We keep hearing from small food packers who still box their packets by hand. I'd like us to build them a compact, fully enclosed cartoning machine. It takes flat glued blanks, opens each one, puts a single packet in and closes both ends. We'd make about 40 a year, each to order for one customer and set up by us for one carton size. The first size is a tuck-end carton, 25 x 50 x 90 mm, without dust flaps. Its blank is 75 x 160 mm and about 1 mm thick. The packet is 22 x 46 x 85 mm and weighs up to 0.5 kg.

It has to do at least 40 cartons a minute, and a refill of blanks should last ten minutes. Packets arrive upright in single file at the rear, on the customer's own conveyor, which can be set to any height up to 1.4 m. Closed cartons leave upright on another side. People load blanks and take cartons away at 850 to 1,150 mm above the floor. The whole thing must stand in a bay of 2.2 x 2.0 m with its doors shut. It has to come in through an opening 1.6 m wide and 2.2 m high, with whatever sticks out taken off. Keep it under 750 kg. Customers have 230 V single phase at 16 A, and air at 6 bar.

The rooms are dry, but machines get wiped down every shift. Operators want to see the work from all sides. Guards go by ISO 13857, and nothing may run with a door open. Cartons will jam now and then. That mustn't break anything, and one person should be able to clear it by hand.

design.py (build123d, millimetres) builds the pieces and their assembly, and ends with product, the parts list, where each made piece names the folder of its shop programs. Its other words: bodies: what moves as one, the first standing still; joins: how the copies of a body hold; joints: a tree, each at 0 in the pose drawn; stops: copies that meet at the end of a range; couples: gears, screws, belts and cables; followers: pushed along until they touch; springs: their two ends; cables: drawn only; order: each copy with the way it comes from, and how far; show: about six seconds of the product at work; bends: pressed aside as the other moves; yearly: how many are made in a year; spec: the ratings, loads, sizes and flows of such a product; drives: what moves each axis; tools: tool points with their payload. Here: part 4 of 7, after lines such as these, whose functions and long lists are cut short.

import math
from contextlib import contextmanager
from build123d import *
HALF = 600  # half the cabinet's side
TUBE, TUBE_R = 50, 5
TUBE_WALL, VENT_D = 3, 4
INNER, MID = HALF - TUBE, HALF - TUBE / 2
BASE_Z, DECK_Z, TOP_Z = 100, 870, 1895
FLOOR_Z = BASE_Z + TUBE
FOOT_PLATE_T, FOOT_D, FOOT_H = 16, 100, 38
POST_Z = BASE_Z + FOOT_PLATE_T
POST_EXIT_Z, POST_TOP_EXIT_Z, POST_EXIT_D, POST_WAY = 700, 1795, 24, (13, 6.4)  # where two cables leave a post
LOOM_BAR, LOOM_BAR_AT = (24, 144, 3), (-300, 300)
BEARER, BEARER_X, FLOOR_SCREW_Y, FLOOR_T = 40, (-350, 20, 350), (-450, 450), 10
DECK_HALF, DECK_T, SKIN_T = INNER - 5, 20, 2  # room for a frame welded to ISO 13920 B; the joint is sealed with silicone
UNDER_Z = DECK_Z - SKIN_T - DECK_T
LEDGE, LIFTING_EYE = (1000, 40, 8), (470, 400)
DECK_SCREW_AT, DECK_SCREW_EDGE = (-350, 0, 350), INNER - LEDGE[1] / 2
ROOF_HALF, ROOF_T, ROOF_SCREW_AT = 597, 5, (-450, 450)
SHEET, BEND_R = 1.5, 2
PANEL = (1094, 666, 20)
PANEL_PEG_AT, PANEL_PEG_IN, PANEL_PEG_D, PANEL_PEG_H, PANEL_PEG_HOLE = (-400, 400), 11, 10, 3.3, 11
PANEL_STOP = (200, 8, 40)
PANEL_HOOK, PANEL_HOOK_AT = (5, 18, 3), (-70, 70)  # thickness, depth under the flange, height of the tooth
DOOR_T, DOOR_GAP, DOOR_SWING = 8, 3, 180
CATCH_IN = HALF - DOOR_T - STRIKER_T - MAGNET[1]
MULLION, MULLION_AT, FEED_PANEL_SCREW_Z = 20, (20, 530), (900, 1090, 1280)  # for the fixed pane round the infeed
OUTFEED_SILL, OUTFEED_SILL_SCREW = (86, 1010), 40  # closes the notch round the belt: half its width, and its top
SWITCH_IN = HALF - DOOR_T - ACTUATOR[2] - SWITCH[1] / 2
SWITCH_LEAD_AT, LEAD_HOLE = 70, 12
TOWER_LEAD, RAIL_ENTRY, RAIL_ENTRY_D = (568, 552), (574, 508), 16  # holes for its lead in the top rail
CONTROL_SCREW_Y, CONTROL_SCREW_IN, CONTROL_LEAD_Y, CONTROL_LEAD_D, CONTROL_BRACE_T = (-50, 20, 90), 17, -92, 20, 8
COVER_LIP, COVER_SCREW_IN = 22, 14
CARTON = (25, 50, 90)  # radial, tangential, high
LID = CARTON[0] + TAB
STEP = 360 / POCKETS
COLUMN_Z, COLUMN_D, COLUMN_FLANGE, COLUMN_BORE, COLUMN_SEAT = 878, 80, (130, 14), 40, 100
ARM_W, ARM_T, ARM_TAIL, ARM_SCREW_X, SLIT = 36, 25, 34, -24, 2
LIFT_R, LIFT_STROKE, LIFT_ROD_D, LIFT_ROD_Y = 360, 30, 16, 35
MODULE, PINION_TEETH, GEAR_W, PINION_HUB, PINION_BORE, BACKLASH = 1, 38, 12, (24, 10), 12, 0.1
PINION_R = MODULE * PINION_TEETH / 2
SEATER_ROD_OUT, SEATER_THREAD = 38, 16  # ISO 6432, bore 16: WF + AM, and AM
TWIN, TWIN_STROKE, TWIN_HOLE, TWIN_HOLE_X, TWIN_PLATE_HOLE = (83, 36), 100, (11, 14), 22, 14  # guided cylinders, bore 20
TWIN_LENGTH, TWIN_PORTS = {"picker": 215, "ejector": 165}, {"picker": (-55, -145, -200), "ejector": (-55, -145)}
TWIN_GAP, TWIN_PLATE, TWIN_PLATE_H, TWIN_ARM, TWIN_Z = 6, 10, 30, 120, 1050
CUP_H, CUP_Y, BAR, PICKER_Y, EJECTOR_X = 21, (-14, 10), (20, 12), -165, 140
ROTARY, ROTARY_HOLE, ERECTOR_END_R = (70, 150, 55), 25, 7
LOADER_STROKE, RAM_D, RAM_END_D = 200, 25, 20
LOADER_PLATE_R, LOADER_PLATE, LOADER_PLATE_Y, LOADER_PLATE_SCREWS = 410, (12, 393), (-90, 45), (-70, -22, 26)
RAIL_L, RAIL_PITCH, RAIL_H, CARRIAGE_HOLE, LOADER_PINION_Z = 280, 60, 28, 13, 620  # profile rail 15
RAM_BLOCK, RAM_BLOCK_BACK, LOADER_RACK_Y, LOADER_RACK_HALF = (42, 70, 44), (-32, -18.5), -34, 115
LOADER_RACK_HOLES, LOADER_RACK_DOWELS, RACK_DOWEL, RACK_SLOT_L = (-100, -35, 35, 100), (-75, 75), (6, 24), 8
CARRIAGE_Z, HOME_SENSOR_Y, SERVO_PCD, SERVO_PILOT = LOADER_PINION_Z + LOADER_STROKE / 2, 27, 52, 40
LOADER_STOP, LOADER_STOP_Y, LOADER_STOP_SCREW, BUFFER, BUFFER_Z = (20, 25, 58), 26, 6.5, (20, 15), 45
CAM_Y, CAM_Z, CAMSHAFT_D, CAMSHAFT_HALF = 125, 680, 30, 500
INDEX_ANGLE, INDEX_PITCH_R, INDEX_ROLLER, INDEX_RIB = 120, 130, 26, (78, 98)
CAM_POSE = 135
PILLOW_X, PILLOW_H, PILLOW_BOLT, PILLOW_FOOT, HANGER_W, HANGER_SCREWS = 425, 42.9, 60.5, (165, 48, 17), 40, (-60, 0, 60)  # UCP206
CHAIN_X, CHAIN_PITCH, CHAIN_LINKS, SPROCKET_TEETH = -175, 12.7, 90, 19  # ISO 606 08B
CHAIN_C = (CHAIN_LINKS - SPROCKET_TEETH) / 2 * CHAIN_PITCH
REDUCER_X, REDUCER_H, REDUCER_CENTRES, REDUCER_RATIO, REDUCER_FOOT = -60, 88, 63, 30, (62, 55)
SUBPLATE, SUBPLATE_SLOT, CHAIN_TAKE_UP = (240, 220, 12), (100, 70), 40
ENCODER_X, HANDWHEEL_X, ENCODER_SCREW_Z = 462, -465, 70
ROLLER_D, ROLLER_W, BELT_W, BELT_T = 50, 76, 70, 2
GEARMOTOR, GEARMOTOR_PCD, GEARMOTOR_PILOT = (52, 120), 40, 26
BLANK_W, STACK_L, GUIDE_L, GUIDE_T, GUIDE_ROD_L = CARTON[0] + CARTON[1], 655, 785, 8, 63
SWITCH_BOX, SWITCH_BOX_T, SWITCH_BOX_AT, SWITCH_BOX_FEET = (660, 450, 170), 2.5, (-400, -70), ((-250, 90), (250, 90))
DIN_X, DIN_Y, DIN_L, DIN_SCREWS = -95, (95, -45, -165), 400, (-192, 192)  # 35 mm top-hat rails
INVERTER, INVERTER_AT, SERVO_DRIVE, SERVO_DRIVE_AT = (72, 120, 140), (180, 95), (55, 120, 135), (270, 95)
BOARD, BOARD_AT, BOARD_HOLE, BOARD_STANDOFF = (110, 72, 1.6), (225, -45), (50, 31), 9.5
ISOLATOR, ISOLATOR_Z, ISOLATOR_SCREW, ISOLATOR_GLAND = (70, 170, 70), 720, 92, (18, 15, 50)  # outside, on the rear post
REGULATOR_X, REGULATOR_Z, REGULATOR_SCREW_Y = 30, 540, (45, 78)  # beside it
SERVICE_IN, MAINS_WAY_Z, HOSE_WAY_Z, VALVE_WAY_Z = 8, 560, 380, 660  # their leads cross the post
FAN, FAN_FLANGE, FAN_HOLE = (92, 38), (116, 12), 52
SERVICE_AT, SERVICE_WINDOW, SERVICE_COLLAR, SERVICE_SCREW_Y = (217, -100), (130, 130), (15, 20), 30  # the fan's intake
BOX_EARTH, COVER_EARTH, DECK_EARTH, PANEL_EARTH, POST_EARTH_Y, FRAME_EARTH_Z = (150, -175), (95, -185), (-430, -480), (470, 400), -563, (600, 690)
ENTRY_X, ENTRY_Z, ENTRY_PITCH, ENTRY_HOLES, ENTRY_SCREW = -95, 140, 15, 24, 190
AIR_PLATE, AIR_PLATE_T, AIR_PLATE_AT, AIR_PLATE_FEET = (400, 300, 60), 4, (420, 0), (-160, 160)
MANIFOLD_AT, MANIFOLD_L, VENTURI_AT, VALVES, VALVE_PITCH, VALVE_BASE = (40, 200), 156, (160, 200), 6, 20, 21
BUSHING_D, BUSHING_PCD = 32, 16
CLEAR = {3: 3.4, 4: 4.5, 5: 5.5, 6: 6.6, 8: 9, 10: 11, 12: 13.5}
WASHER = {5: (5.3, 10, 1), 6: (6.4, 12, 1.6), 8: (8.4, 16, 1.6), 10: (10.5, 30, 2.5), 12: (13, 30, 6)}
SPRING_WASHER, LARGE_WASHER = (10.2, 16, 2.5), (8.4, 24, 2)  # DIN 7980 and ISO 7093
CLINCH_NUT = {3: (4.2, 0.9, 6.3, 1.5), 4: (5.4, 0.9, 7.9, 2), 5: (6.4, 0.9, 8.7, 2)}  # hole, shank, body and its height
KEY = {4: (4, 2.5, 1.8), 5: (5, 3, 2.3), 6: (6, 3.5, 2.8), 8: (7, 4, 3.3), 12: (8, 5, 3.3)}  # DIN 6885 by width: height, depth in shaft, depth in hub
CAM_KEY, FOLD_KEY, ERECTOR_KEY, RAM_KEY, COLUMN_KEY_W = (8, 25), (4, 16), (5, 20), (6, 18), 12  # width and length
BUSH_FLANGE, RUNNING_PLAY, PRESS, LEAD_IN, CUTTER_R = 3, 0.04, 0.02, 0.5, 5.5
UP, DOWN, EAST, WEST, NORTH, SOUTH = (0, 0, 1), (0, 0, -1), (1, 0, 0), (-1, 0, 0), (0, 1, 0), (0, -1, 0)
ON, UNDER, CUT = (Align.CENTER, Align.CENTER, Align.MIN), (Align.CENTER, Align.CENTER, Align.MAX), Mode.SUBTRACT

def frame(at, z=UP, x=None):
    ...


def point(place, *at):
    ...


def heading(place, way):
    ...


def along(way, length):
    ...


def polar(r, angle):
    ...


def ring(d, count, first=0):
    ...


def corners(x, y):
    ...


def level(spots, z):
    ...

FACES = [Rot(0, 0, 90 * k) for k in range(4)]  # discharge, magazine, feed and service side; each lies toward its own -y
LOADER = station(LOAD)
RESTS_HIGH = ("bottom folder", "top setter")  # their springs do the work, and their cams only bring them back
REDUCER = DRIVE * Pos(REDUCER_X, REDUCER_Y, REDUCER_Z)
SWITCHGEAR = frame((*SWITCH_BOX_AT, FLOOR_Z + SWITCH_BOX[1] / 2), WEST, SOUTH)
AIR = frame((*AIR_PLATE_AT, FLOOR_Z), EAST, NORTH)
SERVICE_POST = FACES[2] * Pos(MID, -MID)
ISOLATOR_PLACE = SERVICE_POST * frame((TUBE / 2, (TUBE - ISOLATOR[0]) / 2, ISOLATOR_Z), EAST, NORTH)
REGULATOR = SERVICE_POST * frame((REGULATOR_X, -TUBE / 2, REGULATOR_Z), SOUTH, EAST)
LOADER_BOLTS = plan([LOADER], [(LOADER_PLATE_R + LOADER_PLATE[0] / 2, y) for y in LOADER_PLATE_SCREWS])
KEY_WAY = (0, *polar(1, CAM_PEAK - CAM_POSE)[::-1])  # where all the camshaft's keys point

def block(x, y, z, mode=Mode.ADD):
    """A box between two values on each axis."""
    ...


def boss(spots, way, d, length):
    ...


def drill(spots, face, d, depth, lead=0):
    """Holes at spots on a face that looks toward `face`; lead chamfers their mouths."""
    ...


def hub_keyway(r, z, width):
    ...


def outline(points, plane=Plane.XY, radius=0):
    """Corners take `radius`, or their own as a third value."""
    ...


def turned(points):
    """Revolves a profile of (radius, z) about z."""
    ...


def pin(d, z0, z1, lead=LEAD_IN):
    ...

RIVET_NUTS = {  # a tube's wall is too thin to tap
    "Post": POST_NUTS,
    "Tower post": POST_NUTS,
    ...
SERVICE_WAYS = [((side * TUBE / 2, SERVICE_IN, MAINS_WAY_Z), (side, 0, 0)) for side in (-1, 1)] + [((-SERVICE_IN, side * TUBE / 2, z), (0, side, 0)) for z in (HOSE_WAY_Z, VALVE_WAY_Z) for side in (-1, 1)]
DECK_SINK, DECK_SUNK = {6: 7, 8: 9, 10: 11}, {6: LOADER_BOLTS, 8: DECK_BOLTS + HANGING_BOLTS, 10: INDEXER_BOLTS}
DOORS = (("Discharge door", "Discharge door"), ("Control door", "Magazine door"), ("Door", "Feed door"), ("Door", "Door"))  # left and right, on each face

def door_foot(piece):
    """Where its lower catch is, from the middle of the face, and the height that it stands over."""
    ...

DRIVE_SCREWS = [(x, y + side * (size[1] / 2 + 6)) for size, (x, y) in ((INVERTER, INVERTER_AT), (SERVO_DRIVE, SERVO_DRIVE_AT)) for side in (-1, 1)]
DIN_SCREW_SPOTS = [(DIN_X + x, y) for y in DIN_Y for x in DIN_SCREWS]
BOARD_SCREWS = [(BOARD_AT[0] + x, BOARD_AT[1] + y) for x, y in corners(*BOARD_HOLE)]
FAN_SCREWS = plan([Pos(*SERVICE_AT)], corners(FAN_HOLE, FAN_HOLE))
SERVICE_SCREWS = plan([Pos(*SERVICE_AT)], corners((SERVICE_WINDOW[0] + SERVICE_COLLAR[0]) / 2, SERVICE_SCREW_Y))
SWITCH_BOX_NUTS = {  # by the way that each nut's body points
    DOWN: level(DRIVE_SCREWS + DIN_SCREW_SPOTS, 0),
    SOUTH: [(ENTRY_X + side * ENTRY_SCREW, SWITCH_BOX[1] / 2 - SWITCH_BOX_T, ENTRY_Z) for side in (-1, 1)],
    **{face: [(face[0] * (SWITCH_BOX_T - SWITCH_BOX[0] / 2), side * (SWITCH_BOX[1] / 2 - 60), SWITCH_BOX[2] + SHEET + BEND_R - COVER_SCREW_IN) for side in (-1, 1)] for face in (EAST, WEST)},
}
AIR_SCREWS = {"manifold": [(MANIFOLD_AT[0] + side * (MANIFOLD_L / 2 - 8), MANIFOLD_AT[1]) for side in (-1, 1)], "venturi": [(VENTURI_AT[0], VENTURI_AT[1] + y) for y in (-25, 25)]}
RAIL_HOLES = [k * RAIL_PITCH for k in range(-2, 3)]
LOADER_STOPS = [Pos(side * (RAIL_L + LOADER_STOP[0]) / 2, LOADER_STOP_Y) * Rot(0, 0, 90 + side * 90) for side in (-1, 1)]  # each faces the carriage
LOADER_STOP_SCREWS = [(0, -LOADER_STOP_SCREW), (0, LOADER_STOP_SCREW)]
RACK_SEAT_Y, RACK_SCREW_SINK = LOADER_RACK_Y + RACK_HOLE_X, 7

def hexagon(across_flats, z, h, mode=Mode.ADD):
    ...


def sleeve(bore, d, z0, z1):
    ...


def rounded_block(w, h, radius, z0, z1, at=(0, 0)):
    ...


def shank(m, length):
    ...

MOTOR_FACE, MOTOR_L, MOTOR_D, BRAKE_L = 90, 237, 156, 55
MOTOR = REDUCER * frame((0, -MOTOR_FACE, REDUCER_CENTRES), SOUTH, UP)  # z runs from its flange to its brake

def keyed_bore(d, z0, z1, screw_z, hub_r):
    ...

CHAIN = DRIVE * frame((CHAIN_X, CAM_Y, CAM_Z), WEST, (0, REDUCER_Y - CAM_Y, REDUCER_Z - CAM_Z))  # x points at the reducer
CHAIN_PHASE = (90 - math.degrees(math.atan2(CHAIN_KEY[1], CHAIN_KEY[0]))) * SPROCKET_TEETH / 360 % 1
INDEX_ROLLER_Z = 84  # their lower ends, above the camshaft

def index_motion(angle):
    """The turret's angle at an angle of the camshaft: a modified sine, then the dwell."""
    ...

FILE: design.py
def make_indexer_cam():
    """A rib on a barrel along x, which runs between two of the turret's rollers."""

    def flank(angle, start, side, r):
        roller = INDEX_ROLLER / 2 + 0.1 + (2 * math.sqrt(math.sin(math.pi * min(angle % 360 / INDEX_ANGLE, 1))) if side < 0 else 0)
        touches = []
        for k in range(-100, 101):
            x, y = polar(INDEX_PITCH_R, start + index_motion(angle + 0.4 * k))
            off = CAM_Y - r * math.sin(math.radians(0.4 * k)) - y
            if abs(off) < roller:
                touches.append(side * x + math.sqrt(roller**2 - off**2))
        return side * max(-85, min(85, max(touches, default=-85)))

    (root, tip), ahead, behind = INDEX_RIB, 90 - STEP / 2, 90 - 1.5 * STEP
    sections = []
    for angle in [*range(0, 132, 3), *range(132, 348, 12), *range(348, 445, 3)]:
        rib = [(flank(angle, start, side, max(r, INDEX_ROLLER_Z)), r) for r, side, start in ((root, 1, ahead), (tip, 1, ahead), (tip, -1, behind), (root, -1, behind))]
        sections.append(Wire.make_polygon([(x, *polar(r, 90 - angle + CAM_POSE)) for x, r in rib]))
    with BuildPart() as part:
        boss([(-95, 0, 0)], EAST, 2 * root + 4, 190)
        boss([(-130, 0, 0)], EAST, 50, 260)
        add(Solid.make_loft(sections, ruled=True))
        with Locations(frame((0, 0, 0), EAST, KEY_WAY)):
            keyed_bore(CAMSHAFT_D, -130, 130, 121, 25)
    return part.part


def make_pillow_housing():
    """Its foot lies on z = 0, and the shaft along y."""
    with BuildPart() as part:
        rounded_block(*PILLOW_FOOT[:2], 14, 0, PILLOW_FOOT[2])
        extrude(outline([(-46, 8), (46, 8), (41, PILLOW_H), (-41, PILLOW_H)], Plane.XZ), 15.5, both=True)
        boss([(0, -15.5, PILLOW_H)], NORTH, 82, 31)
        drill([(0, PILLOW_FOOT[1] / 2, PILLOW_H)], NORTH, 39.8, PILLOW_FOOT[1])
        with BuildSketch():
            with Locations((-PILLOW_BOLT, 0), (PILLOW_BOLT, 0)):
                SlotOverall(21, 17)
        extrude(amount=PILLOW_FOOT[2], mode=CUT)
    return part.part


def make_pillow_ring():
    with BuildPart() as part:
        sleeve(CAMSHAFT_D, 39.7, -15.9, 22.2)
        drill([(20, 0, 18.8)], EAST, 6, 20)
    return part.part


def make_encoder_body():
    """Its torque arm reaches up, along +x, to the hanger."""
    face = PILLOW_X + HANGER_W / 2 - ENCODER_X
    with BuildPart() as part:
        sleeve(40.1, 80, -10, 22)
        block((30, 52), (-8, 8), (-10, -8))
        block((50, 52), (-8, 8), (face, -8))
        block((50, ENCODER_SCREW_Z + 8), (-8, 8), (face, face + 2))
        drill([(ENCODER_SCREW_Z, 0, face + 2)], UP, CLEAR[5], 2)
    return part.part


def make_encoder_shaft():
    with BuildPart() as part:
        turned([(15, -10), (20, -10), (20, 23), (24, 23), (24, 35), (15, 35)])
        drill([(0, 24, 29)], NORTH, 6, 24)
    return part.part


def make_handwheel():
    with BuildPart() as part:
        turned([(10, 0), (25, 0), (25, 22), (50, 24), (53, 18), (60, 18), (62.5, 22), (62.5, 32), (60, 36), (53, 36), (50, 30), (25, 30), (25, 34), (10, 34)])
        keyed_bore(CAMSHAFT_D, 0, 34, 10, 25)
    return part.part


def make_v_ring():
    """Stretched on its shaft; its lip lies bent back against the collar, as fitted."""
    r = COLUMN_D / 2 - 1
    with BuildPart() as part:
        turned([(r, 4), (r + 3, 4), (r + 8, -0.4), (r + 11, -0.4), (r + 4, 5), (r + 6, 5), (r + 5, 9.5), (r, 9.5)])
    return part.part


# ================================================================ bought: cylinders, servo and tracks
TWIN_RODS, TWIN_ROD, TWIN_BORE, TWIN_PISTON_X = (-27, 27), (12, 160), 20, -TWIN_STROKE - 25
FITTING_H = 15


def make_twin_body(use):
    """Its piston rod and two guide rods leave the face at x = 0; its ports and the lead of its reed switches are underneath."""
    length, (w, h), (rod, rod_l) = TWIN_LENGTH[use], TWIN, TWIN_ROD
    with BuildPart() as part:
        extrude(outline(corners(w / 2, h / 2), Plane.YZ, 3), length, dir=WEST)
        drill([(0, y, 0) for y in TWIN_RODS], EAST, rod + 0.1, rod_l + 2)
        drill([(0, 0, 0)], EAST, TWIN_BORE / 2 + 0.1, 20)
        drill([(-20, 0, 0)], EAST, TWIN_BORE + 0.1, TWIN_STROKE + 20)
        for y in (-5, 5):
            block((-length, 0), (y - 2, y + 2), (h / 2 - 3, h / 2), CUT)  # grooves for the reed switches
        drill([(x - TWIN_HOLE_X, y, h / 2) for x, y in corners(*TWIN_HOLE)], UP, CLEAR[5], h)
        drill([(x, 0, -h / 2) for x in TWIN_PORTS[use]], DOWN, 5, 5)
    return part.part


def make_twin_rods():
    rod, rod_l = TWIN_ROD
    with BuildPart() as part:
        block((TWIN_GAP, TWIN_GAP + TWIN_PLATE), (1 - TWIN[0] / 2, TWIN[0] / 2 - 1), (-TWIN_PLATE_H / 2, TWIN_PLATE_H / 2))
        boss([(-rod_l, y, 0) for y in TWIN_RODS], EAST, rod, TWIN_GAP + rod_l)
        boss([(TWIN_PISTON_X, 0, 0)], EAST, TWIN_BORE / 2, TWIN_GAP - TWIN_PISTON_X)
        boss([(TWIN_PISTON_X, 0, 0)], WEST, TWIN_BORE, 10)
        drill([(TWIN_GAP + TWIN_PLATE, y, 0) for y in (-TWIN_PLATE_HOLE, TWIN_PLATE_HOLE)], EAST, 5, TWIN_PLATE)
    return part.part


def make_fitting():
    with BuildPart() as part:
        turned([*shank(5, 4), (2.5, 0), (6, 0), (6, FITTING_H - 3), (4.5, FITTING_H - 3), (5.5, FITTING_H), (0, FITTING_H)])
    return part.part

def make_blanking_plug(m):
    with BuildPart() as part:
        turned([*shank(m, m - 1), (m / 2, 0), (m / 2 + 1.5, 0), (m / 2 + 1.5, 3), (0, 3)])
        hexagon(m / 2, 3, -2, CUT)
    return part.part


def make_suction_cup():
    with BuildPart() as part:
        turned([*shank(5, 4.5), (2.5, 0), (4.5, 0), (4.5, 4), (6, 4), (6, 9), (10, 12), (6, 15.5), (10, CUP_H), (9, CUP_H), (4, 17), (0, 17)])
    return part.part


SEATER_PORTS, SEATER_L = (7, 89), 96


def make_seater_barrel():
    """Its nose is screwed down into z = 0."""
    with BuildPart() as part:
        turned([(3.05, -17), (8, -17), (8, 0), (10, 0), (10, 14), (8.65, 14), (8.65, 82), (10, 82), (10, SEATER_L), (0, SEATER_L), (0, 78), (8.05, 78), (8.05, 18), (3.05, 18)])
        for z in SEATER_PORTS:
            block((6, 10), (-6, 6), (z - 7, z + 7))
        drill([(10, 0, z) for z in SEATER_PORTS], EAST, 5, 5)
    return part.part


def make_seater_rod():
    with BuildPart() as part:
        turned([(0, -SEATER_ROD_OUT), (3, -SEATER_ROD_OUT), (3, 63), (8, 63), (8, 75), (0, 75)])
    return part.part


ROTARY_PORTS = (-55, 55)


def make_rotary_body():
    w, length, h = ROTARY
    with BuildPart() as part:
        rounded_block(w, length, 5, -h, 0)
        drill([(0, 0, 0)], UP, 24.1, h - 5)
        drill([(0, 0, -15)], UP, 36.2, 25)
        drill(level(corners(ROTARY_HOLE, ROTARY_HOLE), 0), UP, CLEAR[6], h)
        drill([(0, y, -h) for y in ROTARY_PORTS], DOWN, 5, 5)
    return part.part


def make_rotary_output():
    with BuildPart() as part:
        pin(24, 6 - ROTARY[2], 0)
        pin(36, -39.9, -15.1)
        drill([(0, 0, 0)], UP, 14, 30)
        hub_keyway(ERECTOR_END_R, (-30, 0), ERECTOR_KEY[0])
    return part.part


def make_rail():
    with BuildPart() as part:
        extrude(outline([(-7.5, 0), (7.5, 0), (7.5, 5), (5.5, 7), (5.5, 10), (7.5, 12), (7.5, 15), (-7.5, 15), (-7.5, 12), (-5.5, 10), (-5.5, 7), (-7.5, 5)], Plane.YZ), RAIL_L / 2, both=True)
        drill([(x, 0, 15) for x in RAIL_HOLES], UP, CLEAR[4], 15)
        drill([(x, 0, 15) for x in RAIL_HOLES], UP, 7.5, 5.3)
    return part.part


def make_carriage():
    with BuildPart() as part:
        block((-30.7, 30.7), (-17, 17), (4.3, RAIL_H))
        extrude(outline([(-7.55, 0), (7.55, 0), (7.55, 5), (5.55, 7.05), (5.55, 9.95), (7.55, 11.95), (7.55, 15.3), (-7.55, 15.3), (-7.55, 11.95), (-5.55, 9.95), (-5.55, 7.05), (-7.55, 5)], Plane.YZ), 31, both=True, mode=CUT)
        drill(level(corners(CARRIAGE_HOLE, CARRIAGE_HOLE), RAIL_H), UP, 4, 5)
    return part.part


SERVO_GEARBOX_L, SERVO_L, SERVO_SHAFT = 62, 130, LOADER_PLATE[0] + RAIL_H


def make_servo_gearbox():
    """Its flange lies on z = 0, and its shaft points to +z."""
    with BuildPart() as part:
        turned([(6.05, 3), (SERVO_PILOT / 2, 3), (SERVO_PILOT / 2, 0), (30, 0), (30, 12 - SERVO_GEARBOX_L), (6.05, 12 - SERVO_GEARBOX_L)])
        rounded_block(60, 60, 5, -SERVO_GEARBOX_L, 12 - SERVO_GEARBOX_L)
        drill([(0, 0, -SERVO_GEARBOX_L)], DOWN, 40, SERVO_GEARBOX_L - 15)
        drill(level(ring(SERVO_PCD, 4, 45), 0), UP, 5, 10)
    return part.part


def make_servo_output():
    with BuildPart() as part:
        turned([(0, -40), (19, -40), (19, -16), (6, -16), (6, SERVO_SHAFT - LEAD_IN), (6 - LEAD_IN, SERVO_SHAFT), (0, SERVO_SHAFT)])
        block((0, 7.5), (-2, 2), (SERVO_SHAFT - 20, SERVO_SHAFT - 2))
    return part.part


SERVO_PLUGS = (-SERVO_GEARBOX_L - 25, -SERVO_GEARBOX_L - SERVO_L + 20)  # power and brake; encoder


def make_servo_stator():
    face = -SERVO_GEARBOX_L
    with BuildPart() as part:
        rounded_block(60, 60, 8, face - SERVO_L, face)
        drill([(0, 0, face)], UP, 14.1, SERVO_L - 10)
        drill([(0, 0, face - 15)], UP, 31, 60)
        boss([(30, 0, z) for z in SERVO_PLUGS], EAST, 16, 14)
    return part.part


def make_servo_rotor():
    face = -SERVO_GEARBOX_L
    with BuildPart() as part:
        turned([(0, face - 115), (7, face - 115), (7, face - 70), (15, face - 70), (15, face - 20), (7, face - 20), (7, -40.5), (0, -40.5)])
    return part.part


SENSOR_L = 55


def make_sensor():
    """It looks toward +z."""
    with BuildPart() as part:
        turned([(0, -SENSOR_L), (4.5, -SENSOR_L), (4.5, 8 - SENSOR_L), (6, 8 - SENSOR_L), (6, 0), (0, 0)])
    return part.part


def make_gearmotor_case():
    r, length = GEARMOTOR[0] / 2, GEARMOTOR[1]
    with BuildPart() as part:
        turned([(6.05, 3), (GEARMOTOR_PILOT / 2, 3), (GEARMOTOR_PILOT / 2, 0), (r, 0), (r, -44), (r - 1, -45), (r - 1, 3 - length), (r - 4, -length), (0, -length), (0, -20), (6.05, -20)])
        drill(level(ring(GEARMOTOR_PCD, 4, 45), 0), UP, 4, 8)
    return part.part


def make_gearmotor_shaft():
    with BuildPart() as part:
        pin(12, -19, 40)
        block((5, 6), (-6, 6), (16, 40), CUT)
    return part.part


def make_belt(length, roller=ROLLER_D, width=BELT_W, t=BELT_T):
    with BuildPart() as part:
        with BuildSketch(Plane.XZ):
            with Locations((length / 2, 0)):
                SlotCenterToCenter(length, roller + 2 * t)
                SlotCenterToCenter(length, roller, mode=CUT)
        extrude(amount=width / 2, both=True)
    return part.part


def make_blank_stack():
    """Flat cartons on edge, standing on their lids; these hang from the wide panel at the back of each."""
    half, crease, top = BLANK_W / 2 - 0.2, BLANK_W / 2 - CARTON[1], CARTON[2] + 2 * LID
    with BuildPart() as part:
        extrude(outline([(half, 0), (half, top), (crease, top), (crease, top - LID), (-half, top - LID), (-half, LID), (crease, LID), (crease, 0)], Plane.YZ), STACK_L, dir=EAST)
    return part.part


# ================================================================ bought: switchgear and air
DIN_H = 7.5


def make_din_rail():
    half = [(13.5, 0), (13.5, DIN_H - 1), (17.5, DIN_H - 1), (17.5, DIN_H), (12.5, DIN_H), (12.5, 1)]
    with BuildPart() as part:
        extrude(outline(half + [(-y, z) for y, z in half[::-1]], Plane.YZ), DIN_L / 2, both=True)
        drill([(x, 0, 1) for x in DIN_SCREWS], UP, CLEAR[4], 1)
    return part.part


MODULES = {  # rail, left edge, width, height, depth
    "Main breaker": (0, 50, 36, 85, 75),
    "Drive breaker": (0, 10, 36, 85, 75),
    "First contactor": (0, -45, 45, 80, 85),
    "Second contactor": (0, -95, 45, 80, 85),
    "Safety relay": (0, -130, 22.5, 100, 110),
    "Power supply": (0, -250, 82, 125, 115),
    "Circuit protector": (1, -290, 42, 90, 95),
    "Controller": (1, -90, 150, 90, 80),
    "Infeed speed control": (1, -240, 22.5, 90, 95),
    "Magazine speed control": (1, -200, 22.5, 90, 95),
    "Outfeed speed control": (1, -160, 22.5, 90, 95),
    "Terminal row": (2, -282, 374, 50, 50),
}


def make_module(name):
    """Its two clips snap behind the rail's edges."""
    _, _, w, h, depth = MODULES[name]
    with BuildPart() as part:
        block((0, w), (-h / 2, h / 2), (DIN_H, depth - 12))
        block((0, w), (-min(h / 4, 22), min(h / 4, 22)), (depth - 12, depth))
        for side in (-1, 1):
            extrude(outline([(side * y, z) for y, z in ((17.5, DIN_H), (19.5, DIN_H), (19.5, 4), (17.5, 4), (16.9, DIN_H - 1), (17.5, DIN_H - 1))], Plane.YZ), w, dir=EAST)
    return part.part


def make_drive_unit(size):
    w, h, depth = size
    with BuildPart() as part:
        rounded_block(w, h, 3, 0, depth)
        Box(w, h + 24, 3, align=ON)
        drill([(0, side * (h / 2 + 6), 3) for side in (-1, 1)], UP, CLEAR[4], 3)
        with Locations((0, h / 4, depth)):
            Box(w - 20, 24, 1, align=UNDER, mode=CUT)  # display
    return part.part


def make_clinch_nut(m):
    hole, shank_l, d, h = CLINCH_NUT[m]
    with BuildPart() as part:
        turned([(m / 2, -shank_l), (hole / 2, -shank_l), (hole / 2, 0), (d / 2, 0), (d / 2, h), (m / 2, h)])
    return part.part


def make_standoff():
    with BuildPart() as part:
        sleeve(3, CLINCH_NUT[3][0], 0, SWITCH_BOX_T + BOARD_STANDOFF)
    return part.part


STUD_FLANGE = 1


def make_earth_stud():
    with BuildPart() as part:
        turned([(0, 0), (6.5, 0), (6.5, STUD_FLANGE), (3, STUD_FLANGE), (3, 11.4), (2.4, 12), (0, 12)])
    return part.part


RING_TERMINAL_HOLE = 6.4  # hole in the ring
RING_TERMINAL_B = 12  # ring's outer diameter
RING_TERMINAL_T = 0.8  # ring thickness
RING_TERMINAL_F = 11  # from the stud's axis to the sleeve
RING_TERMINAL_H = 10.5  # sleeve length
RING_TERMINAL_BARREL = 4.0  # barrel's outer diameter; its bore is BARREL - 2 T
RING_TERMINAL_BARRELL = 4.8  # barrel length
RING_TERMINAL_SLEEVE = 4.9  # sleeve diameter before crimping


def make_ring_terminal_terminal():
    with BuildPart() as terminal:
        with BuildSketch():
            Circle(RING_TERMINAL_B / 2)
            with Locations((RING_TERMINAL_F / 2 - 0.1, 0)):
                Rectangle(RING_TERMINAL_F - 0.2, 0.85 * RING_TERMINAL_BARREL)  # the neck, which runs into the barrel
            Circle(RING_TERMINAL_HOLE / 2, mode=Mode.SUBTRACT)
        extrude(amount=RING_TERMINAL_T)
        with BuildSketch(Plane.YZ.offset(RING_TERMINAL_F - 0.8)):
            with Locations((0, RING_TERMINAL_BARREL / 2)):
                Circle(RING_TERMINAL_BARREL / 2)
                Circle(RING_TERMINAL_BARREL / 2 - RING_TERMINAL_T, mode=Mode.SUBTRACT)
        extrude(amount=RING_TERMINAL_BARRELL)
    return terminal.part


def make_ring_terminal_sleeve():
    with BuildPart() as sleeve:
        with BuildSketch(Plane.YZ.offset(RING_TERMINAL_F)):
            with Locations((0, RING_TERMINAL_BARREL / 2)):
                Circle(RING_TERMINAL_SLEEVE / 2)
                Circle(RING_TERMINAL_BARREL / 2 + 0.03, mode=Mode.SUBTRACT)
        extrude(amount=RING_TERMINAL_H)
        fillet(sleeve.edges().filter_by(GeomType.CIRCLE).group_by(Axis.X)[-1].sort_by(SortBy.RADIUS)[-1], 0.2)
    return sleeve.part


P_CLIP_D = 6  # diameter of the cable, pipe or hose that it holds
P_CLIP_W = 12  # width of the steel band
P_CLIP_T = 0.8  # thickness of the band
P_CLIP_LINER = 1.5  # thickness of the rubber under the band
P_CLIP_BEND = 1.5  # inner radius of the upper leg's bend
P_CLIP_HOLE = 5.3  # screw hole
P_CLIP_HX = 11.5  # from the bundle's axis to the screw
P_CLIP_END = 17.5  # from the bundle's axis to the legs' end
P_CLIP_RUN = 4.0  # straight rubber on the lower leg
P_CLIP_ARC = 275  # how far the rubber goes round the loop
P_CLIP_WIDE = 14.4  # width over the rubber


def make_p_clip_band():
    r, b = P_CLIP_D / 2 + P_CLIP_LINER + P_CLIP_T / 2, P_CLIP_BEND + P_CLIP_T / 2  # to the middle of the band: the loop, the upper leg's bend
    zl, zu = r + P_CLIP_T / 2, 1.5 * P_CLIP_T + 0.2
    fall = math.asin((zl - zu - b) / (r + b))
    xb = (r + b) * math.cos(fall)
    deg = math.degrees(fall)
    with BuildPart() as band:
        with BuildLine(Plane.XZ) as path:
            Line((P_CLIP_END, P_CLIP_T / 2), (0, P_CLIP_T / 2))
            CenterArc((0, zl), r, -90, -270 - deg)
            CenterArc((xb, zu + b), b, 180 - deg, 90 + deg)
            Line((xb, zu), (P_CLIP_END, zu))
        with BuildSketch(Plane(origin=(P_CLIP_END, 0, P_CLIP_T / 2), x_dir=(0, 1, 0), z_dir=(-1, 0, 0))):
            Rectangle(P_CLIP_W, P_CLIP_T)
        sweep(path=path.line)
        with Locations((P_CLIP_HX, 0)):
            Cylinder(P_CLIP_HOLE / 2, 10, mode=Mode.SUBTRACT)
        fillet(band.edges().filter_by(Axis.Z).group_by(Axis.X)[-1], 0.4 * P_CLIP_W)  # the legs' rounded ends
    return band.part


def make_p_clip_liner():
    r = P_CLIP_D / 2 + P_CLIP_LINER  # the band's inside
    zl = r + P_CLIP_T
    with BuildPart() as liner:
        with BuildSketch(Plane.YZ) as channel:  # a channel that grips the band's edges
            with Locations((0, (P_CLIP_T + P_CLIP_LINER - 0.8) / 2)):
                Rectangle(P_CLIP_WIDE, P_CLIP_T + P_CLIP_LINER + 0.8)
            with Locations((0, P_CLIP_T / 2)):
                Rectangle(P_CLIP_W + 0.1, P_CLIP_T + 0.1, mode=Mode.SUBTRACT)
            with Locations((0, -0.5)):
                Rectangle(P_CLIP_W - 4, 1.2, mode=Mode.SUBTRACT)
        extrude(amount=P_CLIP_RUN)
        revolve(channel.sketch, axis=Axis((0, 0, zl), (0, 1, 0)), revolution_arc=P_CLIP_ARC)
        split(bisect_by=Plane.XY)  # the screw presses the lips flat on the face below
    return liner.part


RING_END = (RING_TERMINAL_F + RING_TERMINAL_H, 0, RING_TERMINAL_BARREL / 2)
CLIP_T, CLIP_CABLE_Z = 2 * P_CLIP_T + 0.2, P_CLIP_D / 2 + P_CLIP_LINER + P_CLIP_T
ENTRY_T = 7
ENTRIES = [ENTRY_X + (k - (ENTRY_HOLES - 1) / 2) * ENTRY_PITCH for k in range(ENTRY_HOLES)]


def make_entry_strip():
    with BuildPart() as part:
        rounded_block(2 * ENTRY_SCREW + 16, 34, 6, 0, ENTRY_T)
        drill([(x - ENTRY_X, 0, ENTRY_T) for x in ENTRIES], UP, 10, ENTRY_T)
        drill([(side * ENTRY_SCREW, 0, ENTRY_T) for side in (-1, 1)], UP, CLEAR[4], ENTRY_T)
    return part.part


def make_isolator():
    """A sealed box with the mains inlet under the knob, and a gland below; y points up."""
    (w, h, depth), (gland, gland_l, gland_z) = ISOLATOR, ISOLATOR_GLAND
    with BuildPart() as part:
        rounded_block(w, h, 6, 0, depth)
        rounded_block(20, 2 * ISOLATOR_SCREW + 16, 4, 0, 4)
        boss([(0, h / 4, depth)], UP, 48, 15)
        rounded_block(12, 56, 4, depth + 15, depth + 31, (0, h / 4))
        boss([(0, -h / 4, depth)], UP, 50, 45)
        drill([(0, -h / 4, depth + 45)], UP, 44, 37)
        boss([(x, y - h / 4, depth + 8) for x, y in ring(25, 3, -90)], UP, 5, 30)
        boss([(SERVICE_IN + (w - TUBE) / 2, -h / 2, gland_z)], SOUTH, gland, gland_l)
        drill([(0, side * ISOLATOR_SCREW, 4) for side in (-1, 1)], UP, CLEAR[4], 4)
    return part.part


def make_filter_fan():
    (side, depth), (flange, t) = FAN, FAN_FLANGE
    with BuildPart() as part:
        Box(side, side, depth, align=UNDER)
        rounded_block(flange, flange, 6, 0, t)
        drill([(0, 0, -depth)], DOWN, side - 4, depth + t - 3)
        with BuildSketch(Plane.XY.offset(t)):
            with GridLocations(1, 9, 1, 9):
                SlotOverall(side - 8, 5)
        extrude(amount=-4, mode=CUT)
        drill(level(corners(FAN_HOLE, FAN_HOLE), t), UP, CLEAR[4], t)
    return part.part


GROMMETS = {  # hole and wall
    "Box grommet": (CONTROL_LEAD_D, TUBE_WALL + SHEET),
    "Rail grommet": (RAIL_ENTRY_D, TUBE_WALL),
    "Switch grommet": (LEAD_HOLE, TUBE_WALL),
    "Roof grommet": (LEAD_HOLE, TUBE_WALL + ROOF_T),
    "Panel grommet": (LEAD_HOLE, DOOR_T),
}


def make_grommet(d, t):
    """It snaps into a hole in a plate t thick."""
    r, barb = d / 2, 0.6 if d >= 20 else 0.35
    with BuildPart() as part:
        turned([(r - 2, 3), (r + 3, 3), (r + 3, 0), (r, 0), (r, -t), (r + barb, -t), (r - 0.5, -t - 3), (r - 2, -t - 3)])
    return part.part


def make_post_grommet():
    """Its top grips two cables side by side."""
    with BuildPart() as part:
        add(make_grommet(POST_EXIT_D, TUBE_WALL))
        with BuildSketch():
            Circle(POST_EXIT_D / 2)
            SlotOverall(*POST_WAY, mode=CUT)
        extrude(amount=3)
    return part.part


def make_deck_grommet():
    with BuildPart() as part:
        add(make_grommet(BUSHING_D, DECK_T + SKIN_T))
        boss([(0, 0, 0)], UP, BUSHING_D, 3)
        drill(level([(0, 0), *ring(BUSHING_PCD, 6)], 3), UP, 6.2, 3)
    return part.part


def make_regulator():
    """Filter, regulator, gauge, pressure switch and dump valve on one bracket; y points up, and the air flows toward +x."""
    with BuildPart() as part:
        block((-REGULATOR_X - 20, 20 - REGULATOR_X), (0, REGULATOR_SCREW_Y[1] + 12), (0, 2))
        block((-55, 55), (-22, 22), (0, 56))
        boss([(-25, 0, 56)], UP, 40, 20)
        drill([(-55, 0, 30)], WEST, 13.2, 11)  # the supply's G1/4 port
        boss([(-25, -22, 30)], SOUTH, 40, 85)
        boss([(-25, 22, 36)], NORTH, 32, 12)
        block((15, 45), (22, 36), (20, 50))
        drill([(-REGULATOR_X, y, 2) for y in REGULATOR_SCREW_Y], UP, CLEAR[4], 2)
    return part.part


VALVE_X = [(k - (VALVES - 1) / 2) * VALVE_PITCH for k in range(VALVES)]
VALVE_PORTS, VALVE_H = (-9, 9), 48


def make_manifold():
    with BuildPart() as part:
        Box(MANIFOLD_L, 50, VALVE_BASE, align=ON)
        for x in VALVE_X:
            block((x - 9, x + 9), (-30, 65), (VALVE_BASE, VALVE_H))
            boss([(x, y, VALVE_H) for y in (32, 46)], UP, 8, 8)  # exhaust throttles
        drill([(x, y, VALVE_H) for x in VALVE_X for y in VALVE_PORTS], UP, 5, 5)
        drill([(x - MANIFOLD_AT[0], 0, VALVE_BASE) for x, _ in AIR_SCREWS["manifold"]], UP, CLEAR[4], VALVE_BASE)
    return part.part


def make_venturi():
    with BuildPart() as part:
        Box(20, 62, VALVE_BASE, align=ON)
        boss([(0, -31, 11)], SOUTH, 14, 35)  # silencer
        drill([(0, y, VALVE_BASE) for y in VALVE_PORTS], UP, 5, 5)
        drill([(0, y - VENTURI_AT[1], VALVE_BASE) for _, y in AIR_SCREWS["venturi"]], UP, CLEAR[4], VALVE_BASE)
    return part.part


# ================================================================ where each copy goes, in the order of assembly
places, bodies, joins, order = {}, {"frame": []}, [], []
joints, stops, couples, followers, springs = [], [], [], [], []
here = {"place": Location(), "body": "frame", "steps": order}
HOME, FLIP = Location(), Rot(180, 0, 0)
SCREWS = {"Cap": "ISO4762", "Button": "ISO7380", "Countersunk": "ISO10642", "Set": "ISO4026"}


@contextmanager
def setting(**values):
    before = dict(here)
    here.update(values)
    yield
    here.update(before)


def within(place):
    return setting(place=here["place"] * place)


def riding(body):
    return setting(body=body)


def copy(piece, place=HOME, body=None):
    places.setdefault(piece, []).append(here["place"] * place)
    name = f"{piece}-{len(places[piece])}"
    bodies.setdefault(body or here["body"], []).append(name)
    return name


def step(names, *moves, **words):
    """The moves lead from the piece's place outward."""
    path = [heading(here["place"], move) for move in moves]
    if len(path) > 1:
        words["path"] = path
    elif path:
        words.update({"from": tuple(Vector(path[0]).normalized()), "travel": round(Vector(path[0]).length, 1)})
    here["steps"].append({"put": names, **words})
    return names


def put(piece, place=HOME, *moves):
    return step([copy(piece, place)], *moves)[0]


def put_all(piece, spots, *moves):
    return step([copy(piece, place) for place in spots], *moves)


@contextmanager
def group(name, *moves, **words):
    steps = []
    with setting(steps=steps):
        yield
    here["steps"].append({"group": name, "steps": steps})
    step([f"@{name}"], *moves, **words)


def screws(kind, m, length, spots, face, room=12, **words):
    """Each is set with thread locker; those near polycarbonate have a nylon patch or a lock nut instead."""
    return step([copy(f"{kind} screw M{m}x{length}", frame(at, face)) for at in spots], along(face, length + room), **words)


def nuts(piece, spots, face, room=15):
    return put_all(piece, [frame(at, face) for at in spots], along(face, room))


def join(how, name, *others):
    joins.extend([name, other, how] for other in others)


def joint(name, kind, at, axis, on="frame", **words):
    joints.append({"name": name, "type": kind, "on": on, "moves": name, "at": point(here["place"], *at), "axis": heading(here["place"], axis), **words})


def key(width, length, r, z):
    """In a shaft along z, toward +x."""
    return put(f"Key {width}x{length}", frame((r - KEY[width][1], 0, z), EAST, UP), (15, 0, 0))


def bearing(size, place, inner, outer, *moves):
    return step([copy(f"Bearing {size} inner ring", place, inner), copy(f"Bearing {size} outer ring", place, outer)], *moves)


def fittings(spots, face):
    return put_all("Air fitting", [frame(at, face) for at in spots], along(face, 20))


def clamp(piece, place, post, *moves):
    arm = put(piece, place, *moves)
    with within(place):
        screws("Cap", 6, 35, [(ARM_SCREW_X, ARM_W / 2, ARM_T / 2)], NORTH)
    join("clamp", arm, post)
    return arm


def clinch(sheet, m, spots, face):
    join("press", sheet, *nuts(f"Clinch nut M{m}", spots, face))


def grommet(piece, host, at, face, x=None):
    join("snap", put(piece, frame(at, face, x), along(face, 25)), host)


def sensor(place, wall):
    """Screwed into a wall whose back lies so far behind its eye, and locked there."""
    with within(place):
        put("Sensor", HOME, (0, 0, -SENSOR_L))
        nuts("Sensor nut", [(0, 0, -wall)], DOWN, SENSOR_L)


earths = {}  # where each earth wire leaves its ring, and which way


def earth_ring(name, z):
    step([copy("Ring terminal", Pos(0, 0, z)), copy("Ring sleeve", Pos(0, 0, z))], (0, 0, 15))
    earths[name] = point(here["place"] * Pos(0, 0, z), *RING_END), heading(here["place"], EAST)
    return [(0, 0, z + RING_TERMINAL_T)]


def earth_stud(name, host, place):
    with within(place):
        join("weld", put("Earth stud", HOME, (0, 0, 15)), host)
        nuts("Flange nut M6", earth_ring(name, STUD_FLANGE), UP)


def earth_bolt(name, place, t):
    """Through a sheet t thick, which lies under z = 0."""
    with within(place):
        screws("Button", 6, 16, [(0, 0, -t)], DOWN)
        nuts("Washer M6", [(0, 0, 0)], UP, 18)
        nuts("Flange nut M6", earth_ring(name, WASHER[6][2]), UP)


# ---------------------------------------------------------------- frame and feet
def fit_frame():
    posts = step([copy(piece, face * Pos(MID, -MID, POST_Z)) for piece, face in zip(("Control post", "Tower post", "Service post", "Post"), FACES)])
    base_rails, top_rails = [], []
    for k, face in enumerate(FACES):
        ends = posts[k], posts[k - 1]
        with within(face):
            join("weld", put("Foot plate", Pos(MID, -MID, BASE_Z), (0, 0, -30)), posts[k])
            base_rails.append(put("Base rail", Pos(0, -MID, BASE_Z + TUBE / 2), (0, -80, 0)))
            rail = put("Deck rail", Pos(0, -MID, DECK_Z - TUBE / 2), (0, -80, 0))
            top_rails.append(put("Tower rail" if k == 1 else "Top rail", Pos(0, -MID, TOP_Z - TUBE / 2), (0, -80, 0)))
            for name in (base_rails[k], rail, top_rails[k]):
                join("weld", name, *ends)
            ledge = put("Deck ledge", Pos(0, -DECK_SCREW_EDGE, UNDER_Z), (0, 0, 60))
            stop = put("Panel stop", Pos(0, PANEL[2] + PANEL_STOP[1] / 2 - HALF, DECK_Z - TUBE), (0, -60, 0))
            bars = put_all("Loom bar", [frame((x, -INNER, UNDER_Z - LEDGE[2] - 2 - LOOM_BAR[1] / 2), NORTH, EAST) for x in LOOM_BAR_AT], (0, 30, 0))
            join("weld", rail, ledge, stop, *bars)
            join("weld", stop, *put_all("Panel hook", [frame((x + PANEL_HOOK[0] / 2, PANEL[2] - HALF, FLOOR_Z + PANEL[1] - SHEET), WEST, SOUTH) for x in PANEL_HOOK_AT], (0, -30, 0)))
            catches = [side * door_foot(piece)[0] for piece, side in zip(DOORS[k], (-1, 1)) if piece != "Feed door"]
            sills = [-OUTFEED_SILL_SCREW, OUTFEED_SILL_SCREW] if k == 0 else []
            join("weld", rail, *put_all("Door stop", [Pos(x, -CATCH_IN, DECK_Z) for x in catches + sills], (0, 0, 30)))
            if "Feed door" in DOORS[k]:
                join("weld", rail, *put_all("Feed mullion", [Pos(x, -CATCH_IN, DECK_Z) for x in MULLION_AT], (0, 0, 30)))
            join("weld", base_rails[k], *put_all("Panel peg", [Pos(x, PANEL_PEG_IN - HALF, FLOOR_Z + PANEL_PEG_H - PANEL_PEG_D) for x in PANEL_PEG_AT], (0, 0, 20)))
    for k in range(4):
        join("weld", top_rails[k], top_rails[k - 1])
    for bearer in put_all("Floor bearer", [Pos(x, 0, FLOOR_Z - FLOOR_T - BEARER / 2) for x in BEARER_X], (0, 0, 80)):
        join("weld", bearer, base_rails[0], base_rails[2])
    for face in FACES:
        with within(face * Pos(MID, -MID)):
            step([copy("Foot pad"), copy("Foot stud", Pos(0, 0, FOOT_H))], (0, 0, -45))
    for piece, rows in RIVET_NUTS.items():
        for k, place in enumerate(places[piece], 1):
            with within(place):
                for nut in [nut for m, spots, face in rows for nut in nuts(f"Rivet nut M{m}", spots, face)]:
                    join("stake", nut, f"{piece}-{k}")
    for k, face in enumerate(FACES):
        with within(face):
            if k < 2:  # the two posts that carry cables
                grommet("Post grommet", posts[k], (MID, -INNER, POST_EXIT_Z), NORTH, EAST)
            for x in (-SWITCH_LEAD_AT, SWITCH_LEAD_AT):
                grommet("Switch grommet", top_rails[k], (x, -SWITCH_IN, TOP_Z - TUBE), DOWN)
            earth_stud(f"post {k + 1}", posts[k], frame((INNER, POST_EARTH_Y, PANEL_EARTH[1]), WEST, DOWN))
    grommet("Post grommet", posts[1], (MID, INNER, POST_TOP_EXIT_Z), SOUTH, EAST)
    grommet("Rail grommet", top_rails[1], (*RAIL_ENTRY, TOP_Z - TUBE), DOWN)
    with within(SERVICE_POST):
        for at, face in SERVICE_WAYS:
            grommet("Rail grommet", posts[2], at, face)
    with within(FACES[3]):
        for name, z in zip(("frame", "frame to deck"), FRAME_EARTH_Z):
            earth_stud(name, posts[3], frame((INNER, POST_EARTH_Y, z), WEST, UP))


# ---------------------------------------------------------------- what stands on the floor plate
def fit_floor():
    put("Floor plate", Pos(0, 0, FLOOR_Z), (0, 0, FLOOR_T + 6), (0, -2 * HALF, 0))
    screws("Button", 6, 25, [(x, y, FLOOR_Z) for x in BEARER_X for y in FLOOR_SCREW_Y], UP)
    with within(REDUCER):
        put("Motor subplate", Pos(0, 0, -REDUCER_H - SUBPLATE[2]), (0, 0, 60))
        nuts("Washer M10", level(corners(*SUBPLATE_SLOT), -REDUCER_H), UP)
        screws("Cap", 10, 25, level(corners(*SUBPLATE_SLOT), WASHER[10][2] - REDUCER_H), UP)
    output, phase = CHAIN * Pos(CHAIN_C, 0), 90 - (CHAIN_PHASE - CHAIN_C / CHAIN_PITCH) % 1 * 360 / SPROCKET_TEETH
    with group("gearmotor", (0, 0, 60)):
        step([
            copy("Reducer housing", REDUCER),
            copy("Reducer wheel", output * Pos(0, 0, CHAIN_X - REDUCER_X) * Rot(0, 0, phase), "reducer"),
            copy("Reducer worm", MOTOR, "motor"),
            copy("Motor stator", MOTOR),
            copy("Motor rotor", MOTOR, "motor"),
            copy("Motor brake", MOTOR * Pos(0, 0, MOTOR_L)),
        ])
        with within(output * Rot(0, 0, phase)), riding("reducer"):
            put("Torque limiter", HOME, (0, 0, 90))
            screws("Set", 6, 8, [(0, 20.5, 14.5)], NORTH)
            joint("reducer", "hinge", (0, 0, 0), DOWN)
    with within(REDUCER):
        nuts("Spring washer M10", level(corners(*REDUCER_FOOT), 12 - REDUCER_H), UP)
        screws("Cap", 10, 25, level(corners(*REDUCER_FOOT), 12 + SPRING_WASHER[2] - REDUCER_H), UP)
    with within(MOTOR):
        joint("motor", "hinge", (0, 0, 0), UP)
    couples.append({"follows": "reducer", "drive": "camshaft", "between": ["Torque limiter-1", "Sprocket-1"], "belt": "Chain-1"})
    couples.append({"follows": "motor", "drive": "reducer", "ratio": REDUCER_RATIO, "between": ["Reducer worm-1", "Reducer wheel-1"], "unit": True})


SWITCH_COVER = Pos(0, 0, SWITCH_BOX[2] + SHEET + BEND_R)


def fit_switchgear():
    (w, h, _), t = SWITCH_BOX, SWITCH_BOX_T
    with within(SWITCHGEAR):
        with group("switch box", (0, 6, 0), (0, 0, 250)):
            box = put("Switch box")
            for face, spots in SWITCH_BOX_NUTS.items():
                clinch(box, 4, spots, face)
            join("press", box, *put_all("Standoff", [Pos(*at) for at in BOARD_SCREWS], (0, 0, -20)))
            earth_bolt("box", frame((*BOX_EARTH, t), UP, WEST), t)
            rails = put_all("DIN rail", [Pos(DIN_X, y, t) for y in DIN_Y], (0, 0, 200))
            screws("Button", 4, 6, level(DIN_SCREW_SPOTS, t + 1), UP)
            for name, (row, x, *_) in MODULES.items():
                join("snap", put(name, Pos(x, DIN_Y[row], t), (0, 0, 200)), rails[row])
            put("Inverter", Pos(*INVERTER_AT, t), (0, 0, 200))
            put("Servo drive", Pos(*SERVO_DRIVE_AT, t), (0, 0, 200))
            screws("Button", 4, 8, level(DRIVE_SCREWS, t + 3), UP)
            put("Driver board", Pos(*BOARD_AT, t + BOARD_STANDOFF), (0, 0, 200))
            screws("Button", 3, 6, level(BOARD_SCREWS, t + BOARD_STANDOFF + BOARD[2]), UP)
            put("Entry strip", frame((ENTRY_X, h / 2, ENTRY_Z), NORTH, EAST), (0, 30, 0))
            screws("Button", 4, 12, [(ENTRY_X + side * ENTRY_SCREW, h / 2 + ENTRY_T, ENTRY_Z) for side in (-1, 1)], NORTH)
        screws("Button", 6, 12, [(x, t - h / 2, z) for x, z in SWITCH_BOX_FEET], NORTH, 8)
        with within(SWITCH_COVER):
            with group("switch cover", (0, 0, 100)):
                put("Switch cover", frame((0, 0, 0), DOWN, NORTH))
                put("Filter fan", Pos(*SERVICE_AT), (0, 0, 60))
                screws("Button", 4, 20, level(FAN_SCREWS, FAN_FLANGE[1]), UP)
                nuts("Nut M4", level(FAN_SCREWS, -SHEET), DOWN)
                put("Service collar", Pos(*SERVICE_AT), (0, 0, 60))
                screws("Button", 4, 12, level(SERVICE_SCREWS, -SHEET), DOWN)
                earth_bolt("cover", frame((*COVER_EARTH, -SHEET), DOWN, WEST), SHEET)
            for face in (EAST, WEST):
                screws("Button", 4, 6, [(face[0] * (w / 2 + SHEET), side * (h / 2 - 60), -COVER_SCREW_IN) for side in (-1, 1)], face)


VALVE_OUTLETS = [[(MANIFOLD_AT[0] + x, MANIFOLD_AT[1] + y, AIR_PLATE_T + VALVE_H) for y in VALVE_PORTS] for x in VALVE_X]
VENTURI_PORTS = [(VENTURI_AT[0], VENTURI_AT[1] + y, AIR_PLATE_T + VALVE_BASE) for y in VALVE_PORTS]


def fit_air():
    t = AIR_PLATE_T
    with within(AIR):
        with group("air plate", (0, 6, 0), (0, 0, 250)):
            put("Air plate")
            for piece, at in (("Manifold", MANIFOLD_AT), ("Venturi", VENTURI_AT)):
                put(piece, Pos(*at, t), (0, 0, 80))
                screws("Cap", 4, 25, level(AIR_SCREWS[piece.lower()], t + VALVE_BASE), UP)
            unused = [VALVE_OUTLETS[k][1] for k in (2, -1)]  # the valves of the picker's rear piston and of the vacuum work one way
            fittings([*(port for port in sum(VALVE_OUTLETS, []) if port not in unused), *VENTURI_PORTS], UP)
            nuts("Blanking plug M5", unused, UP)
        screws("Button", 6, 12, [(x, t, AIR_PLATE[2] - 20) for x in AIR_PLATE_FEET], NORTH)


def fit_services():
    """Power and air are shut off and locked from outside the guards."""
    with within(ISOLATOR_PLACE):
        put("Isolator", HOME, (0, 0, 40))
        screws("Button", 4, 16, [(0, side * ISOLATOR_SCREW, 4) for side in (-1, 1)], UP)
    with within(REGULATOR):
        put("Regulator", HOME, (0, 0, 40))
        screws("Button", 4, 12, [(-REGULATOR_X, y, 2) for y in REGULATOR_SCREW_Y], UP)


# ---------------------------------------------------------------- the deck, built up on the bench
RACK_RATIO = math.degrees(1 / PINION_R)  # degrees of a pinion for each mm of its rack

LOADER_RAIL = LOADER * frame((LOADER_PLATE_R, 0, LOADER_PINION_Z), WEST, UP)
SERVO = LOADER_RAIL * Pos(0, LOADER_RACK_Y - PINION_R, -LOADER_PLATE[0]) * Rot(0, 0, 90)
HOME_SENSOR = LOADER_RAIL * Pos(CARRIAGE_Z - LOADER_PINION_Z, HOME_SENSOR_Y, RAIL_H - 2)


def lock_pinion(body):
    with setting(place=places["Pinion"][-1], body=body):
        screws("Set", 4, 6, [(0, PINION_HUB[0] / 2, GEAR_W + PINION_HUB[1] / 2)], NORTH, 4)


def fit_loader_drive():
    rise = CARRIAGE_Z - LOADER_PINION_Z
    with group("loader drive", (0, 0, -40)):
        with within(LOADER_RAIL):
            put("Loader plate")
            step([copy("Rail"), copy("Carriage", Pos(rise, 0), "loader")], (0, 0, 40))
            screws("Cap", 4, 20, [(x, 0, 9.7) for x in RAIL_HOLES[:-1]], UP)
            screws("Cap", 4, 20, [(RAIL_HOLES[-1], 0, 9.7)], UP, aside={"Carriage-1": heading(LOADER_RAIL, (-RAIL_PITCH, 0, 0))})
            for place in LOADER_STOPS:
                with within(place):
                    put("Loader stop", HOME, (0, 0, 20))
                    screws("Cap", 6, 25, level(LOADER_STOP_SCREWS, -LOADER_PLATE[0]), DOWN)
                    nuts("Buffer", [(LOADER_STOP[0] / 2, 0, BUFFER_Z)], EAST, 25)
            joint("loader", "slide", (rise, 0, 0), WEST, range=[0, LOADER_STROKE])
        sensor(HOME_SENSOR, RAIL_H - 2 + LOADER_PLATE[0])
        with within(SERVO):
            turn = Rot(0, 0, -rise * RACK_RATIO)
            keyed = turn * Pos(0, 0, SERVO_SHAFT) * FLIP
            step([copy("Servo gearbox"), copy("Servo output", turn, "loader pinion"), copy("Servo stator", Rot(0, 0, 180)), copy("Servo rotor", HOME, "servo")], (0, 0, -60))
            screws("Cap", 5, 20, level(ring(SERVO_PCD, 4, 45), LOADER_PLATE[0]), UP)
            with riding("loader pinion"):
                gear = put("Pinion", keyed, (0, 0, 40))
            lock_pinion("loader pinion")
            joint("loader pinion", "hinge", (0, 0, 0), UP)
            joint("servo", "hinge", (0, 0, 0), UP)
        with within(LOADER * Pos(LOADER_PLATE_R - RAIL_H, 0, CARRIAGE_Z)), riding("loader"):
            with group("ram block", (-40, 0, 0)):
                put("Ram block")
                join("press", "Ram block-1", *nuts("Rack dowel", [(GEAR_W - RACK_DOWEL[1], RACK_SEAT_Y, z) for z in LOADER_RACK_DOWELS], EAST, 25))
                bar = put("Loader rack", frame((0, LOADER_RACK_Y, 0), DOWN, NORTH), (30, 0, 0))
                screws("Cap", 5, 45, [(RACK_SCREW_SINK - RAM_BLOCK[0], RACK_SEAT_Y, z) for z in LOADER_RACK_HOLES], WEST)
            screws("Cap", 4, 40, [(6.5 - RAM_BLOCK[0], y, z) for y, z in corners(CARRIAGE_HOLE, CARRIAGE_HOLE)], WEST)
    screws("Cap", 6, 25, level(LOADER_BOLTS, UNDER_Z + DECK_T - DECK_SINK[6]), UP)
    couples.append({"follows": "loader pinion", "drive": "loader", "ratio": RACK_RATIO, "between": [gear, bar]})
    couples.append({"follows": "servo", "drive": "loader pinion", "ratio": 5, "between": ["Servo rotor-1", "Servo output-1"], "unit": True})


def rest(lift):
    return LIFT_STROKE / 2 if lift in RESTS_HIGH else -LIFT_STROKE / 2


rods_of = {}
